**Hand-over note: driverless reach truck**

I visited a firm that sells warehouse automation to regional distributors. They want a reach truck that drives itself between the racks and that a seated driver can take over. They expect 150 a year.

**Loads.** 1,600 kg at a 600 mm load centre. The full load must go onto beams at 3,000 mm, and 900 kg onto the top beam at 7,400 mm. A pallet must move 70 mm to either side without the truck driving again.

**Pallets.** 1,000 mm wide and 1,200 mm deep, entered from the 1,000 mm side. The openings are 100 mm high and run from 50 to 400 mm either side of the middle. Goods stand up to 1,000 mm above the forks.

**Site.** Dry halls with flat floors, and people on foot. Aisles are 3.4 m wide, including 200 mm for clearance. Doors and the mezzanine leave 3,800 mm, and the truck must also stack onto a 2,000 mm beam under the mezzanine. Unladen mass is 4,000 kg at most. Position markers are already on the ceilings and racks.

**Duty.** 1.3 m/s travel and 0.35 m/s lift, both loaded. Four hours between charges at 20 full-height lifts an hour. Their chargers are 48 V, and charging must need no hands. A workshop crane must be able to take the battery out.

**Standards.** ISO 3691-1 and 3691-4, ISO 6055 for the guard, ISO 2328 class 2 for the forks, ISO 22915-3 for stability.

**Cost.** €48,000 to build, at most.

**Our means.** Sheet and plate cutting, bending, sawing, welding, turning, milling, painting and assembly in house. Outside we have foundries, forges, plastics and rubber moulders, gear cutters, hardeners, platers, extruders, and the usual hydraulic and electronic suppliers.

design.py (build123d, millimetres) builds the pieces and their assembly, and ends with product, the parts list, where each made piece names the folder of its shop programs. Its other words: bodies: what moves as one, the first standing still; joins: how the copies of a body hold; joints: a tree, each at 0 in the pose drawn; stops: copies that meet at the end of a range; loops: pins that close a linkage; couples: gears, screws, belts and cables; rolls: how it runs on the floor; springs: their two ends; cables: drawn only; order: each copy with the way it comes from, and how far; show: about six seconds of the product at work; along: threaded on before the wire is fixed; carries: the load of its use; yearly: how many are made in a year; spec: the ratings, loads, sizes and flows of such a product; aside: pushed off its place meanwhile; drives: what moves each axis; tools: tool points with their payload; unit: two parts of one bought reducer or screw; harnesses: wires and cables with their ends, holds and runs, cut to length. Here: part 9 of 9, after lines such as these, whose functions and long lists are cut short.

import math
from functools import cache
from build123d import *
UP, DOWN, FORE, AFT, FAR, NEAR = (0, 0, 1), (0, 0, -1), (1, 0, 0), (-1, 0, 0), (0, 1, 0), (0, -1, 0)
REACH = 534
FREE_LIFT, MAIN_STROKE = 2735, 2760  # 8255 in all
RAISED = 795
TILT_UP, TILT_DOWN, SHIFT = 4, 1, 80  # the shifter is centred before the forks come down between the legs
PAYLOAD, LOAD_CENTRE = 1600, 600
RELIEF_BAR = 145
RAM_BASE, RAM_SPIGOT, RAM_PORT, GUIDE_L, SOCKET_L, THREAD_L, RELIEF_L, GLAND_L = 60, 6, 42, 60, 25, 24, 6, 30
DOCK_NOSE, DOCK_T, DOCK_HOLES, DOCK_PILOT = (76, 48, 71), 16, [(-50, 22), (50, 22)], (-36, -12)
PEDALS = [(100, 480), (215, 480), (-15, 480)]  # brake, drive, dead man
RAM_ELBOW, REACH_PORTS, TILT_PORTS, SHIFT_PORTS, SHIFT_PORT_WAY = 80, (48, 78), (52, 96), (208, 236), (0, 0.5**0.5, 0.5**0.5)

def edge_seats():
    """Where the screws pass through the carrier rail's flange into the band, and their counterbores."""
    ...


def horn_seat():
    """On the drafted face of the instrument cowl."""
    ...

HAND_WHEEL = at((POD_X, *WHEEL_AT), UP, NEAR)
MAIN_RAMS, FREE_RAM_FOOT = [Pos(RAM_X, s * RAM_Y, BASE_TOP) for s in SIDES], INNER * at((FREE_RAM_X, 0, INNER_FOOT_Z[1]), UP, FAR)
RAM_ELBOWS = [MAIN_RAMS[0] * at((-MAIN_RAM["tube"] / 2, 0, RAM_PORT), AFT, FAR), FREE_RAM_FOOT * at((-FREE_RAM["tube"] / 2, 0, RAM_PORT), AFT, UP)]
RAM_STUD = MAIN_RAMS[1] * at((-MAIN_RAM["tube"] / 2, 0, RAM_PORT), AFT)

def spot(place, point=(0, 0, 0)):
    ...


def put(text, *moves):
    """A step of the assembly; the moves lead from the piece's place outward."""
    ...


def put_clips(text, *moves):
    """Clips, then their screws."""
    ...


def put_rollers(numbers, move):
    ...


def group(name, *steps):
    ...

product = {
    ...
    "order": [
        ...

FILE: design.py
        put("@reach carriage", (1680, 0, 0)), put("Clevis pin-1", (0, -109, 0), (10, 0, 0), (0, 0, -30)), put("Clevis shim-1", (0, 40, 0), (0, 0, 30)), put("Clevis circlip-1", (0, 40, 0), (0, 0, 30)),
        put("Reach stop-1:2", (50, 0, 0)), put("Reach stop screw-1:2", (0, 120, 0), (0, 0, 30)), put("Reach stop screw-3:4", (0, -120, 0), (0, 0, 30)),
        group(
            "mast",
            put("Mast base-1"), put("Near outer rail-1", (0, 0, 30)), put("Far outer rail-1", (0, 0, 30)), put("Trunnion-1", (0, -30, 0)), put("Trunnion-2", (0, 30, 0)),
            put("Lower collar-1", (-30, 0, 0)), put("Upper collar-1", (-170, 0, 0)), put("Collar apron-1", (-40, 0, 0)),
            put("Collar rib-1", (0, -30, 0)), put("Collar rib-2", (0, 30, 0)), put("Pole stay-1:4", (0, 30, 0)),
            put("Fixed pole-1", (0, 30, 0)), put("Pole arm-1", (30, 0, 0)), put("Tube plug-1", (0, 0, -30)), put("Tube plug-2", (0, 0, 30)),
            put("Rivet nut-1:5", (30, 0, 0)), *put_clips("near rail", (0, -30, 0)), *put_clips("riser 0, riser 1, riser 2, riser 3, riser 4, pole arm", (50, 0, 0)),
            group(
                "near ram",
                put("Main ram tube-1"), put("Main ram base-1", (0, 0, -30)), put("Main ram sleeve-1", (0, 0, 40)),
                group(
                    "near ram plunger",
                    put("Main plunger-1"), put("Main guide-1", (0, 0, -30)), put("Guide screw-1", (0, 0, -100)),
                ),
                put("@near ram plunger", (0, 0, 2070)),
                group(
                    "near ram gland",
                    put("Main gland-1"), put("Main rod seal-1", (0, 0, 30)), put("Main wiper-1", (0, 0, 30)), put("Main gland O-ring-1", (0, 0, -40)),
                    put("Bleed screw-1", (-30, 0, 0)),
                ),
                put("@near ram gland", (0, 0, 950)),
            ),
            put("@near ram", (0, 0, 2660)),
            group(
                "far ram",
                put("Main ram tube-2"), put("Main ram base-2", (0, 0, -30)), put("Main ram sleeve-2", (0, 0, 40)),
                group(
                    "far ram plunger",
                    put("Main plunger-2"), put("Main guide-2", (0, 0, -30)), put("Guide screw-2", (0, 0, -100)),
                ),
                put("@far ram plunger", (0, 0, 2070)),
                group(
                    "far ram gland",
                    put("Main gland-2"), put("Main rod seal-2", (0, 0, 30)), put("Main wiper-2", (0, 0, 30)), put("Main gland O-ring-2", (0, 0, -40)),
                    put("Bleed screw-2", (-30, 0, 0)),
                ),
                put("@far ram gland", (0, 0, 950)),
            ),
            put("@far ram", (0, 0, 2660)), put("Main ram screw-1:2", (0, 0, -50)),
            group(
                "middle stage",
                put("Middle foot-1"), put("Near middle rail-1", (30, 0, 0)), put("Far middle rail-1", (30, 0, 0)), put("Track bar-1", (0, -30, 0)),
                put("Track bar-2", (0, 30, 0)), put("Middle tie-1", (-30, 0, 0)), put("Head band-1", (-30, 0, 0)),
                put("Ram pad-1", (0, -30, 0)), put("Ram pad-2", (0, 30, 0)), put("Sheave stub-1", (0, 40, 0), (0, 0, 30)),
                put("Sheave stub-2", (0, -40, 0), (0, 0, 30)), put("Hose sheave arm-1", (30, 0, 0)), put("Hose sheave stub-1", (0, 30, 0)),
                *put_rollers([5], (0, -30, 0)), *put_rollers([6], (0, 30, 0)),
            ),
            put("@middle stage", (0, 0, 3040)), put("Head roller inner ring-1, Head roller-1", (0, 0, 1010)),
            group(
                "head pin 1",
                put("Outer head pin-1"), put("Side insert-1, Head side roller-1", (0, 30, 0)),
            ),
            put("@head pin 1", (0, -70, 0)), put("Head roller inner ring-2, Head roller-2", (0, 0, 1010)),
            group(
                "head pin 2",
                put("Outer head pin-2"), put("Side insert-2, Head side roller-2", (0, -30, 0)),
            ),
            put("@head pin 2", (0, 70, 0)), put("Head pin screw-1:4", (0, -40, 0)), put("Head pin screw-5:8", (0, 40, 0)),
            put("Wear plug-1:2", (-22.5, 0, 0), (0, -30, 0)), put("Wear plug-3:4", (-22.5, 0, 0), (0, 30, 0)), put("Plunger screw-1:2", (0, 0, 80)),
            group(
                "inner stage",
                put("Inner foot-1"), put("Inner rail-1:2", (30, 0, 0)), put("Track bar-3", (0, -30, 0)), put("Track bar-4", (0, 30, 0)), put("Inner tie-1:3", (-30, 0, 0)),
                put("Ram bracket-1", (30, 0, 0)), put("Head shelf-1", (-90, 0, 0)), put("Moving pole-1", (0, 40, 0)), put("Foot arm-1", (0, 30, 0)),
                put("Wire anchor-1", (0, 0, 30)), put("Carriage stop-1:2", (0, 0, 140)), put("Loop hanger-1:2, Loop hanger-5", (30, 0, 0)), put("Loop hanger-3:4", (0, -30, 0), (30, 0, 0)),
                *put_rollers([7], (0, -30, 0)), *put_rollers([8], (0, 30, 0)), put("Tube plug-3", (0, 0, -30)), put("Rivet nut-6:11", (0, 30, 0)),
                *put_clips("pole 0, pole 1, pole 2, pole 3, pole 4, pole 5", (0, 50, 0)), *put_clips("pole foot, lift high, lift low, yoke fixed", (40, 0, 0)),
                *put_clips("down high, down low", (0, -50, 0), (30, 0, 0)),
                group(
                    "free ram",
                    put("Free ram tube-1"), put("Free ram base-1", (0, 0, -30)), put("Free ram sleeve-1", (0, 0, 40)),
                    group(
                        "free ram plunger",
                        put("Free plunger-1"), put("Free guide-1", (0, 0, -30)), put("Guide screw-3", (0, 0, -100)),
                    ),
                    put("@free ram plunger", (0, 0, 100)),
                    group(
                        "free ram gland",
                        put("Free gland-1"), put("Free rod seal-1", (0, 0, 30)), put("Free wiper-1", (0, 0, 30)), put("Free gland O-ring-1", (0, 0, -40)),
                        put("Bleed screw-3", (0, -30, 0)),
                    ),
                    put("@free ram gland", (0, 0, 1500)),
                    group(
                        "chain yoke",
                        put("Yoke base-1"), put("Yoke cheek-1", (0, -30, 0)), put("Yoke cheek-2", (0, 30, 0)),
                    ),
                    put("@chain yoke", (0, 0, 30)), put("Yoke screw-1", (0, 0, 70)),
                    group(
                        "free sheave",
                        put("Free sheave-1"), put("Sheave bearing inner ring-3, Sheave bearing outer ring-3", (0, -30, 0)),
                        put("Sheave bearing inner ring-4, Sheave bearing outer ring-4", (0, 30, 0)),
                    ),
                    put("@free sheave", (130, 0, 0)), put("Sheave shim-1:2", (-100, 0, 0)), put("Yoke pin-1", (0, -180, 0)),
                    put("Yoke pin screw-1", (0, -40, 0), (0, 0, 30)), put("Yoke pin screw-2", (0, -30, 0)), put("Yoke pin screw-3", (0, -170, 0)),
                    put("Yoke pin screw-4", (0, -40, 0), (0, 0, 30)), put("Chain guard-1", (0, 0, 160)), put("Chain guard screw-1:2", (0, 0, 30)),
                    put("Yoke pulley-1", (0, 80, 0)), put("Hose sheave circlip-2", (0, 30, 0)),
                ),
                put("@free ram", (0, 0, 1240)), put("Free ram screw-1", (0, 0, -80)), put("Ram elbow-2", (0, -30, 0)),
                group(
                    "near foot anchor",
                    put("Main chain anchor-1"), put("Anchor nut-4", (0, 0, -80)),
                ),
                put("@near foot anchor", (0, 0, 60)),
                group(
                    "far foot anchor",
                    put("Main chain anchor-2"), put("Anchor nut-5", (0, 0, -80)),
                ),
                put("@far foot anchor", (0, 0, 60)), put("Free chain anchor-1", (0, 0, 200), (-30, 0, 0)), put("Anchor nut-6", (0, 0, -60), (-30, 0, 0)),
                put("Anchor nut-7", (0, 0, -60), (-30, 0, 0)),
                group(
                    "fork carriage",
                    put("Carriage bridge-1"), put("Carriage cheek-1", (0, -30, 0)), put("Carriage cheek-2", (0, 30, 0)), put("Anchor plate-1", (-130, 0, 0)),
                    put("Cylinder lug-5:6", (0, 0, -30)), put("Loop hanger-6", (-60, 0, 0)), *put_rollers((9, 10, 11), (0, -30, 0)), *put_rollers((12, 13, 14), (0, 30, 0)),
                    *put_clips("bridge 0", (-40, 0, 0)),
                    group(
                        "carriage anchor",
                        put("Free chain anchor-2"), put("Anchor nut-3", (0, 0, -60)),
                    ),
                    put("@carriage anchor", (0, 0, 40)), put("Carriage encoder-1", (0, 0, 30)), put("Sensor screw-9:10", (0, 0, 30)),
                    put("Selector valve-1", (30, 0, 0)), put("Selector screw-1:2", (80, 0, 0)), put("Bus hub-2", (30, 0, 0)), put("Module screw-11:12", (30, 0, 0)),
                    *put_clips("bridge 1, bridge lead, yoke moving", (-40, 0, 0)),
                ),
                put("@fork carriage", (0, 0, -3350)),
            ),
            put("@inner stage", (0, 0, 2570)), put("Head roller inner ring-3, Head roller-3", (0, 0, 910)),
            group(
                "head pin 3",
                put("Middle head pin-1"), put("Side insert-3, Head side roller-3", (0, 30, 0)),
            ),
            put("@head pin 3", (0, -60, 0)), put("Head roller inner ring-4, Head roller-4", (0, 0, 910)),
            group(
                "head pin 4",
                put("Middle head pin-2"), put("Side insert-4, Head side roller-4", (0, -30, 0)),
            ),
            put("@head pin 4", (0, 60, 0), (0, 0, 30)), put("Head pin screw-9:12", (0, -40, 0)), put("Head pin screw-13:15", (0, 40, 0)),
            put("Head pin screw-16", (0, 40, 0), (0, 0, 30)), put("Wear plug-5:8", (-30, 0, 0)),
            group(
                "near sheave",
                put("Main sheave-1"), put("Sheave bearing inner ring-1, Sheave bearing outer ring-1", (0, 40, 0)),
            ),
            put("@near sheave", (0, 40, 0), (-30, 0, 0)),
            group(
                "far sheave",
                put("Main sheave-2"), put("Sheave bearing inner ring-2, Sheave bearing outer ring-2", (0, -40, 0)),
            ),
            put("@far sheave", (0, -40, 0), (-30, 0, 0)), put("Sheave circlip-1", (0, 10, 0), (0, 0, 100)), put("Sheave circlip-2", (0, -10, 0), (-100, 0, 0)),
            group(
                "near collar anchor",
                put("Chain adjuster-1"), put("Anchor nut-1", (0, 0, -110)),
            ),
            put("@near collar anchor", (0, 0, 120), (-30, 0, 0)),
            group(
                "far collar anchor",
                put("Chain adjuster-2"), put("Anchor nut-2", (0, 0, -110)),
            ),
            put("@far collar anchor", (0, 0, 120), (-30, 0, 0)), put("Anchor nut-8:9", (0, 0, -40), (0, -30, 0)),
            put("Guide bracket-1", (0, 100, 0)), put("Bracket set screw-1", (-30, 0, 0)), put("Bracket set screw-2", (30, 0, 0)), put("Hose sheave-1", (0, 90, 0)),
            put("Guide axle-1, Guide roller-1", (0, 30, 0)), put("Guide axle-2, Guide roller-2", (0, 30, 0)),
            put("Hose sheave circlip-1", (0, 30, 0)), put("Pole guide-1", (0, -20, 0), (-90, 0, 0)), put("Pole guide washer-1", (-60, 0, 0)),
            put("Pole guide washer-2", (0, 0, 30)), put("Pole guide screw-1", (0, 0, 40), (-30, 0, 0)), put("Pole guide screw-2", (0, 0, 40)),
            put("Height encoder-1", (0, -30, 0)), put("Height encoder screw-1:2", (0, -80, 0)), put("Head sensor-1:2", (0, 0, 30)),
            put("Sensor screw-5", (0, 0, 100)), put("Sensor screw-6", (0, 0, 20), (0, -30, 0)), put("Sensor screw-7", (0, 0, 100)),
            put("Sensor screw-8", (0, 0, 20), (0, -30, 0)), put("Bus hub-1", (0, 0, 30)), put("Module screw-9:10", (0, 0, 30)),
            group(
                "near mast block",
                put("Mast block-1"), put("Mast bush-1", (0, -50, 0)),
            ),
            put("@near mast block", (0, -50, 0)),
            group(
                "far mast block",
                put("Mast block-2"), put("Mast bush-2", (0, 50, 0)),
            ),
            put("@far mast block", (0, 50, 0)),
        ),
        put("@mast", (0, 0, 1080)), put("Mast block screw-1:2", (0, 0, 200), (30, 0, 0)), put("Mast block screw-3", (0, 0, 200), (0, 30, 0)),
        put("Mast block screw-4", (0, 0, 143), (30, 0, 0)), put("Mast foot screw-1:2", (-60, 0, 0), (0, 0, -30)),
        put("Ram elbow-1, Ram stud-1", (-100, 0, 0), (0, 0, 200), (0, -30, 0)), put("Tilt barrel-1, Tilt rod-1", (60, 0, 0)), put("Clevis pin-3", (0, -120, 0), (30, 0, 0)),
        put("Clevis shim-3", (0, 10, 0), (30, 0, 0)), put("Clevis circlip-3", (0, 10, 0), (30, 0, 0)),
        group(
            "tilt frame",
            put("Upper slide bar-1"), put("Tilt arm-1:2", (-60, 0, 0)), put("Lower slide bar-1", (60, 0, 0)), put("Cylinder lug-7:8", (-30, 0, 0)),
            put("Tilt bush-1", (0, -40, 0)), put("Tilt bush-2", (0, 40, 0)), put("Wear strip-1:2", (0, 0, 30)), put("Wear strip-3:4", (-30, 0, 0)),
            put("Wear strip-5:6", (30, 0, 0)), put("Wear strip-7:8", (-30, 0, 0)), put("Wear strip screw-1:4", (0, 0, 30)), put("Wear strip screw-5:8", (-30, 0, 0)),
            put("Wear strip screw-9:12", (30, 0, 0)), put("Wear strip screw-13:16", (-30, 0, 0)), put("Shift barrel-1, Shift rod-1", (80, 0, 0)),
            put("Shift barrel screw-1:2", (0, -50, 0)), put("Inclinometer-1", (0, 0, 30)), put("Sensor screw-11:12", (0, 0, 30)),
        ),
        put("@tilt frame", (110, 0, 0)), put("Tilt washer-1:2", (90, 0, 0)), put("Tilt pin-1", (0, -70, 0)), put("Tilt pin-2", (0, 70, 0)),
        put("Tilt pin screw-1:4", (0, -40, 0)), put("Tilt pin screw-5:8", (0, 40, 0)), put("Clevis pin-4", (0, -90, 0), (-30, 0, 0)),
        put("Clevis shim-4", (0, 10, 0), (-30, 0, 0)), put("Clevis circlip-4", (0, 10, 0), (-30, 0, 0)),
        group(
            "fork frame",
            put("Fork frame-1"), put("Shift lug-1", (-30, 0, 0)), put("Pallet camera-1", (-40, 0, 0)), put("Pallet camera screw-1:2", (0, 0, 20), (30, 0, 0)),
        ),
        put("@fork frame", (0, 60, 0), (70, 0, 0)), put("Shift hook-1:2", (0, 0, -100)), put("Shift hook-3:4", (0, 0, 100)), put("Shift hook screw-1", (-110, 0, 0)),
        put("Shift hook screw-2:3", (-120, 0, 0), (0, 0, 30)), put("Shift hook screw-4", (-110, 0, 0)), put("Shift hook screw-5", (-120, 0, 0), (0, 0, 30)),
        put("Shift hook screw-6:7", (-110, 0, 0)), put("Shift hook screw-8", (-120, 0, 0), (0, 0, 30)), put("Shift rod nut-1", (0, 40, 0)),
        put("Fork-1", (0, -190, 0)), put("Fork-2", (0, 190, 0)), put("Tip sensor-1:2", (70, 0, 0)), put("Fork latch-1:2", (0, 0, 60)),
        group(
            "backrest",
            put("Backrest hoop-1"), put("Backrest rail-1", (-70, 0, 0)), put("Backrest slat-1", (60, 0, 0)), put("Backrest slat-2", (-60, 0, 0)),
            put("Backrest slat-3:4", (60, 0, 0)), put("Backrest slat-5:6", (-60, 0, 0)),
        ),
        put("@backrest", (80, 0, 0)), put("Backrest bolt-1:2", (0, -40, 0)), put("Backrest bolt-3:4", (0, 40, 0)), put("Load sensor-1", (0, -30, 0)),
        put("Load sensor screw-1:2", (0, -50, 0)),
        group(
            "battery",
            put("Battery floor-1"), put("Battery back-1", (0, 0, 30)), put("Battery front-1", (0, 0, 30)), put("Battery end-1", (0, -40, 0)),
            put("Battery end-2", (0, 40, 0)), put("Battery pack-1, Isolator knob-1", (0, 0, 780)), put("Battery lid-1", (0, 0, 30)), put("Battery lid screw-1:4", (0, 0, 30)),
        ),
        {**put("@battery", (0, -1250, 0)), "aside": {"Battery plug-1": [-DOCK_NOSE[2], 0, 0]}},  # the plug is pushed home and screwed on once the battery stands
        put("Tray cheek-1", (0, -30, 0)), put("Tray cheek-2", (0, 30, 0)), put("Tray screw-1:2", (0, -30, 0)),
        put("Tray screw-3:4", (0, 30, 0)), put("Near battery panel-1", (0, -30, 0)), put("Far battery panel-1", (0, 30, 0)), put("Battery panel screw-1:2", (0, -30, 0)),
        put("Battery panel screw-3:4", (0, 30, 0)), put("Battery lock-1:2", (0, 0, 860)), put("Battery lock screw-1:2", (30, 0, 0), (0, 0, 30), (0, -30, 0)),
        put("Battery lock screw-3:4", (30, 0, 0), (0, 0, 30), (0, 30, 0)), put("Charging plug-1", (-80, 0, 0), (0, 0, 500), (0, -200, 0), (-30, 0, 0)),
        put("Contactor screw-5:6", (-150, 0, 0), (0, 450, 0), (-30, 0, 0)), put("Contactor screw-7:8", (-80, 0, 0), (0, 0, 500), (0, -200, 0), (-30, 0, 0)),
        group(
            "near scanner housing",
            put("Near leg housing-1"), put("Housing lid-1", (0, 0, 30)), put("Housing grommet-1", (-30, 0, 0)), put("Safety scanner-1", (0, 140, 0)),
            put("Scanner screw-1:4", (0, 0, 30)),
        ),
        put("@near scanner housing", (0, -80, 0)),
        group(
            "far scanner housing",
            put("Far leg housing-1"), put("Housing lid-2", (0, 0, 30)), put("Housing grommet-2", (-30, 0, 0)), put("Safety scanner-2", (0, -140, 0)),
            put("Scanner screw-5:8", (0, 0, 30)),
        ),
        put("@far scanner housing", (0, 80, 0)), put("Housing screw-1:2", (0, -30, 0)), put("Housing screw-3:4", (0, 30, 0)), put("Housing screw-5:6", (30, 0, 0)),
        group(
            "bumper",
            put("Bumper deck-1"), put("Bumper band-1", (0, 0, -30)), put("Apron strip-1", (0, 0, -40)), put("Edge rail-1, Contact edge-1", (0, 0, 90)), put("Safety scanner-3", (0, 0, -30)),
            put("Scanner screw-9:12", (0, 0, 30)), *put_clips("tail 0, tail 1, tail 2", (0, 0, -30)),
            *(put(f"Trim screw-{k + 1}", tuple(seat.z_dir * 40)) for k, (seat, _) in enumerate(edge_seats())),
        ),
        put("@bumper", (-1200, 0, 0)), put("Bumper screw-1", (0, 0, 30)), put("Bumper screw-2", (0, 0, 20), (-30, 0, 0)), put("Bumper screw-3:8, Bumper knob-1:4", (0, 0, 30)),
        group(
            "computer box",
            put("Computer box-1"), put("Near hanger-1", (0, -30, 0)), put("Far hanger-1", (0, 30, 0)), put("Box grommet-1", (0, 0, 30)),
            put("Computer-1", (0, 0, 40), (30, 0, 0)), put("Trim screw-27:30", (0, 0, -30)), put("Display-1", (-50, 0, 0)), put("Sheet screw-10:11", (-30, 0, 0)),
            put("Cab lamp-1", (-30, 0, 0)), put("Sheet screw-4:9", (-30, 0, 0)),
            put("Aerial-1", (0, 0, -30)), put("Panel nut-7", (0, 0, 40), (30, 0, 0)), put("Stop body-2, Stop head-2", (0, -60, 0)), put("Signal lamp-1", (0, -50, 0)),
            put("Push button body-2, Push button cap-2", (0, -60, 0)), put("Panel nut-4:6", (0, 40, 0), (40, 0, 0)),
            group(
                "junction box",
                put("Junction box-1"), put("Board standoff-1:6", (0, -30, 0)), put("Cable gland-1:2", (0, 0, -30)), put("Panel nut-8:9", (0, 0, 10), (0, -40, 0)),
                put("Interface board-1", (0, -30, 0)), put("Board screw-1:6", (0, -30, 0)),
            ),
            put("@junction box", (0, -30, 0)), put("Junction box screw-1:2", (0, -30, 0)),
        ),
        put("@computer box", (0, 0, -60), (0, -30, 0)), put("Hanger screw-1", (0, 60, 0), (0, 0, 30)), put("Hanger screw-2:3", (0, 700, 0), (0, 0, 30)),
        put("Hanger screw-4:5", (0, -60, 0), (0, 0, 30)), put("Hanger screw-6", (0, -40, 0), (0, 0, -30)), put("Roof camera-1, Ring light-1", (0, 0, 30)),
        put("Roof unit screw-1:2", (0, 0, 30)), put("Inertial unit-1", (0, 0, 30)), put("Roof unit screw-11:12", (0, 0, 30)), put("Obstacle camera-1", (0, 0, 30)),
        put("Sounder-1:2", (0, 0, 30)), put("Roof unit screw-3:6", (0, 0, 30)), put("Spot lamp-1", (0, 0, 30)), put("Roof bracket screw-1:2", (0, 0, 30)),
        group(
            "steering pod",
            put("Steering pod-1"), put("Pod insert-1:4", (0, 30, 0)), put("Steering column-1", (0, 0, -24), (0, 180, 0), (0, 0, -40), (0, 150, 0)),
            put("Steering arm-1", (0, 320, 0)), put("Steering sensor-1, Steering sensor shaft-1", (0, 0, 40)),
            put("Steering sensor screw-1:2", (0, 0, 30)), put("Hand wheel-1", (0, 0, 30)), put("Wheel set screw-1", (0, -40, 0)),
        ),
        put("@steering pod", (0, 0, 300), (0, 30, 0)), put("Steering arm screw-1:4", (0, 30, 0)), put("Pod screw-1:4", (0, 30, 0)),
        group(
            "floor",
            put("Floor plate-1"), *(put(f"Pedal base-{k + 1}, Pedal treadle-{k + 1}", (0, 0, 30)) for k in range(len(PEDALS))), put("Trim screw-21:26", (0, 0, 30)),
        ),
        put("@floor", (0, 0, 450), (0, -200, 0), (-30, 0, 0)), put("Floor screw-1:4", (0, 0, 450), (0, -200, 0), (-30, 0, 0)),
        put("Floor mat-1", (0, 0, 450), (0, -200, 0), (-30, 0, 0)), *put_clips("dash 0, dash 1", (-35, 0, 0), (0, 0, 700), (30, 0, 0)),
        put("Hatch-1", (-20, 0, 0), (0, 0, 150), (0, -100, 0), (-30, 0, 0)), put("Trim screw-11:14", (-40, 0, 0), (0, -100, 0), (-30, 0, 0)),
        group(
            "console",
            put("Console-1"), put("Lever base-1, Lever stick-1", (0, 0, 40)), put("Lever base-2, Lever stick-2", (0, 0, 40)), put("Stop body-1, Stop head-1", (0, 0, 60)),
            put("Key switch-1, Switch key-1", (0, 0, 60)), put("Panel nut-1:2", (0, 0, -40)), put("Panel nut-3, Panel nut-11", (0, 0, -50)),
            put("Direction switch-1, Direction knob-1", (0, 0, 60)), put("Panel nut-13", (0, 0, -50)),
            put("Push button body-1, Push button cap-1", tuple(horn_seat().z_dir * 60)), put("Panel nut-12", tuple(horn_seat().z_dir * -50), (0, 0, -30)),
        ),
        put("@console", (0, 0, 173), (0, 90, 0)), put("Console washer-1", (0, 0, 173), (0, 90, 0)), put("Console washer-2", (-40, 0, 0)),
        put("Console washer-3", (0, 0, 120), (30, 0, 0)), put("Console screw-1:3", (0, 0, 173), (0, 90, 0)),
        put("Cable cover-1", (-8, 0, 0), (0, -320, 0), (0, 0, 30), (-30, 0, 0)), put("Trim screw-15:18", (-20, 0, 0), (0, -280, 0), (-30, 0, 0)), put("Seat bracket-1", (-30, 0, 0)),
        put("Seat bracket screw-1:3", (-30, 0, 0)), put("Motor cover-1", (-9, 0, 0), (0, 0, 450), (0, 169, 0), (-270, 0, 0)),
        put("Seat pan-1", (-9, 0, 0), (0, 0, 450), (0, 169, 0), (-270, 0, 0)), put("Seat screw-1:4", (0, 0, 450), (0, 120, 0), (-430, 0, 0)),
        put("Seat cushion-1", (0, 0, 450), (0, 80, 0), (-430, 0, 0)), put("Back cushion-1", (0, 0, 450), (0, 120, 0), (-430, 0, 0)),
        put("Computer cover-1", (0, 0, 450), (0, -30, 0)), put("Sheet screw-1:3", (20, 0, 0), (0, -30, 0)), put("Mast screen-1", (6, 0, 0), (0, -30, 0)),
        put("Screen top screw-1:3", (25, 0, 0), (0, -30, 0)), put("Console washer-4:6", (10, 0, 0), (0, -30, 0)), put("Screen screw-1:3", (20, 0, 0), (0, -30, 0)),
        group(
            "junction lid",
            put("Junction lid-1"), put("Lid lock-1", (0, -30, 0)), put("Panel nut-10", (0, 30, 0)),
        ),
        put("@junction lid", (0, -30, 0)), put("Sheet screw-12:13", (0, 0, -20), (30, 0, 0)), put("Sheet screw-14:15", (0, 0, 30)),
        put("Roof unit cover-1", (0, 0, 150)), put("Roof unit screw-7:10", (0, 0, 30)), put("Roof box-1", (0, 0, 50)), put("Roof unit screw-13:16", (0, 0, 30)),
        put("Roof lid-1", (0, 0, 30)), put("Sheet screw-16:19", (0, 0, 30)),
        put("Head box-1", (0, 0, 110)), put("Trim screw-33:34", (0, -30, 0)), put("Trim screw-35:36", (0, 30, 0)), put("Head lid-1", (0, 0, 40)),
        put("Sheet screw-20:21", (0, -30, 0)), put("Sheet screw-22:23", (0, 30, 0)), put("Pallet-1", (0, 0, 110)),
        put("Crate-1:5", (0, 0, 30)), put("Crate-6:10", (0, 0, 30)), put("Crate-11:15", (0, 0, 30)),
    ],
    "show": [
        {"move": {"drive wheel": 240}, "seconds": 1.2},
        {"move": {"main lift": 1100, "pump rotor": 3600, "side shift": SHIFT, "tilt": 3}, "seconds": 1.5},
        {"move": {"reach": REACH, "side shift": 0, "tilt": 0}, "seconds": 1.2},
        {"move": {"reach": 0}, "seconds": 1},
        {"move": {"main lift": -RAISED}, "seconds": 1.5},
        {"move": {"free ram": 200 - FREE_LIFT / 2}, "seconds": 1.5},
        {"move": {"drive wheel": 0}, "seconds": 1},
        {"move": {"steer": 90, "hand wheel": 360}, "seconds": 1},
    ],
    "carries": [{"on": ["Fork-1", "Fork-2"], "newtons": round(PAYLOAD * 9.81)}],
    "spec": {
        "grams": 3190000,
        "volts": 48,
        "loads": [{"in": tube, "bar": RELIEF_BAR} for tube in ("Main ram tube-1", "Free ram tube-1")] + [{"on": "Steering sensor-1", "newtons": 500, "way": list(DOWN), "at": spot(HAND_WHEEL)}],
        "flows": [{"of": "hydraulic oil", "bar": RELIEF_BAR, "in": spot(inlet, (mouth, 0, RAM_ELBOW)), "out": spot(foot, (0, 0, RAM_BASE + 40)), "bore": 7}
                  for inlet, mouth, foot in ((RAM_ELBOWS[0], 26, MAIN_RAMS[0]), (RAM_STUD, 0, MAIN_RAMS[1]), (RAM_ELBOWS[1], 26, FREE_RAM_FOOT))],
    },
}
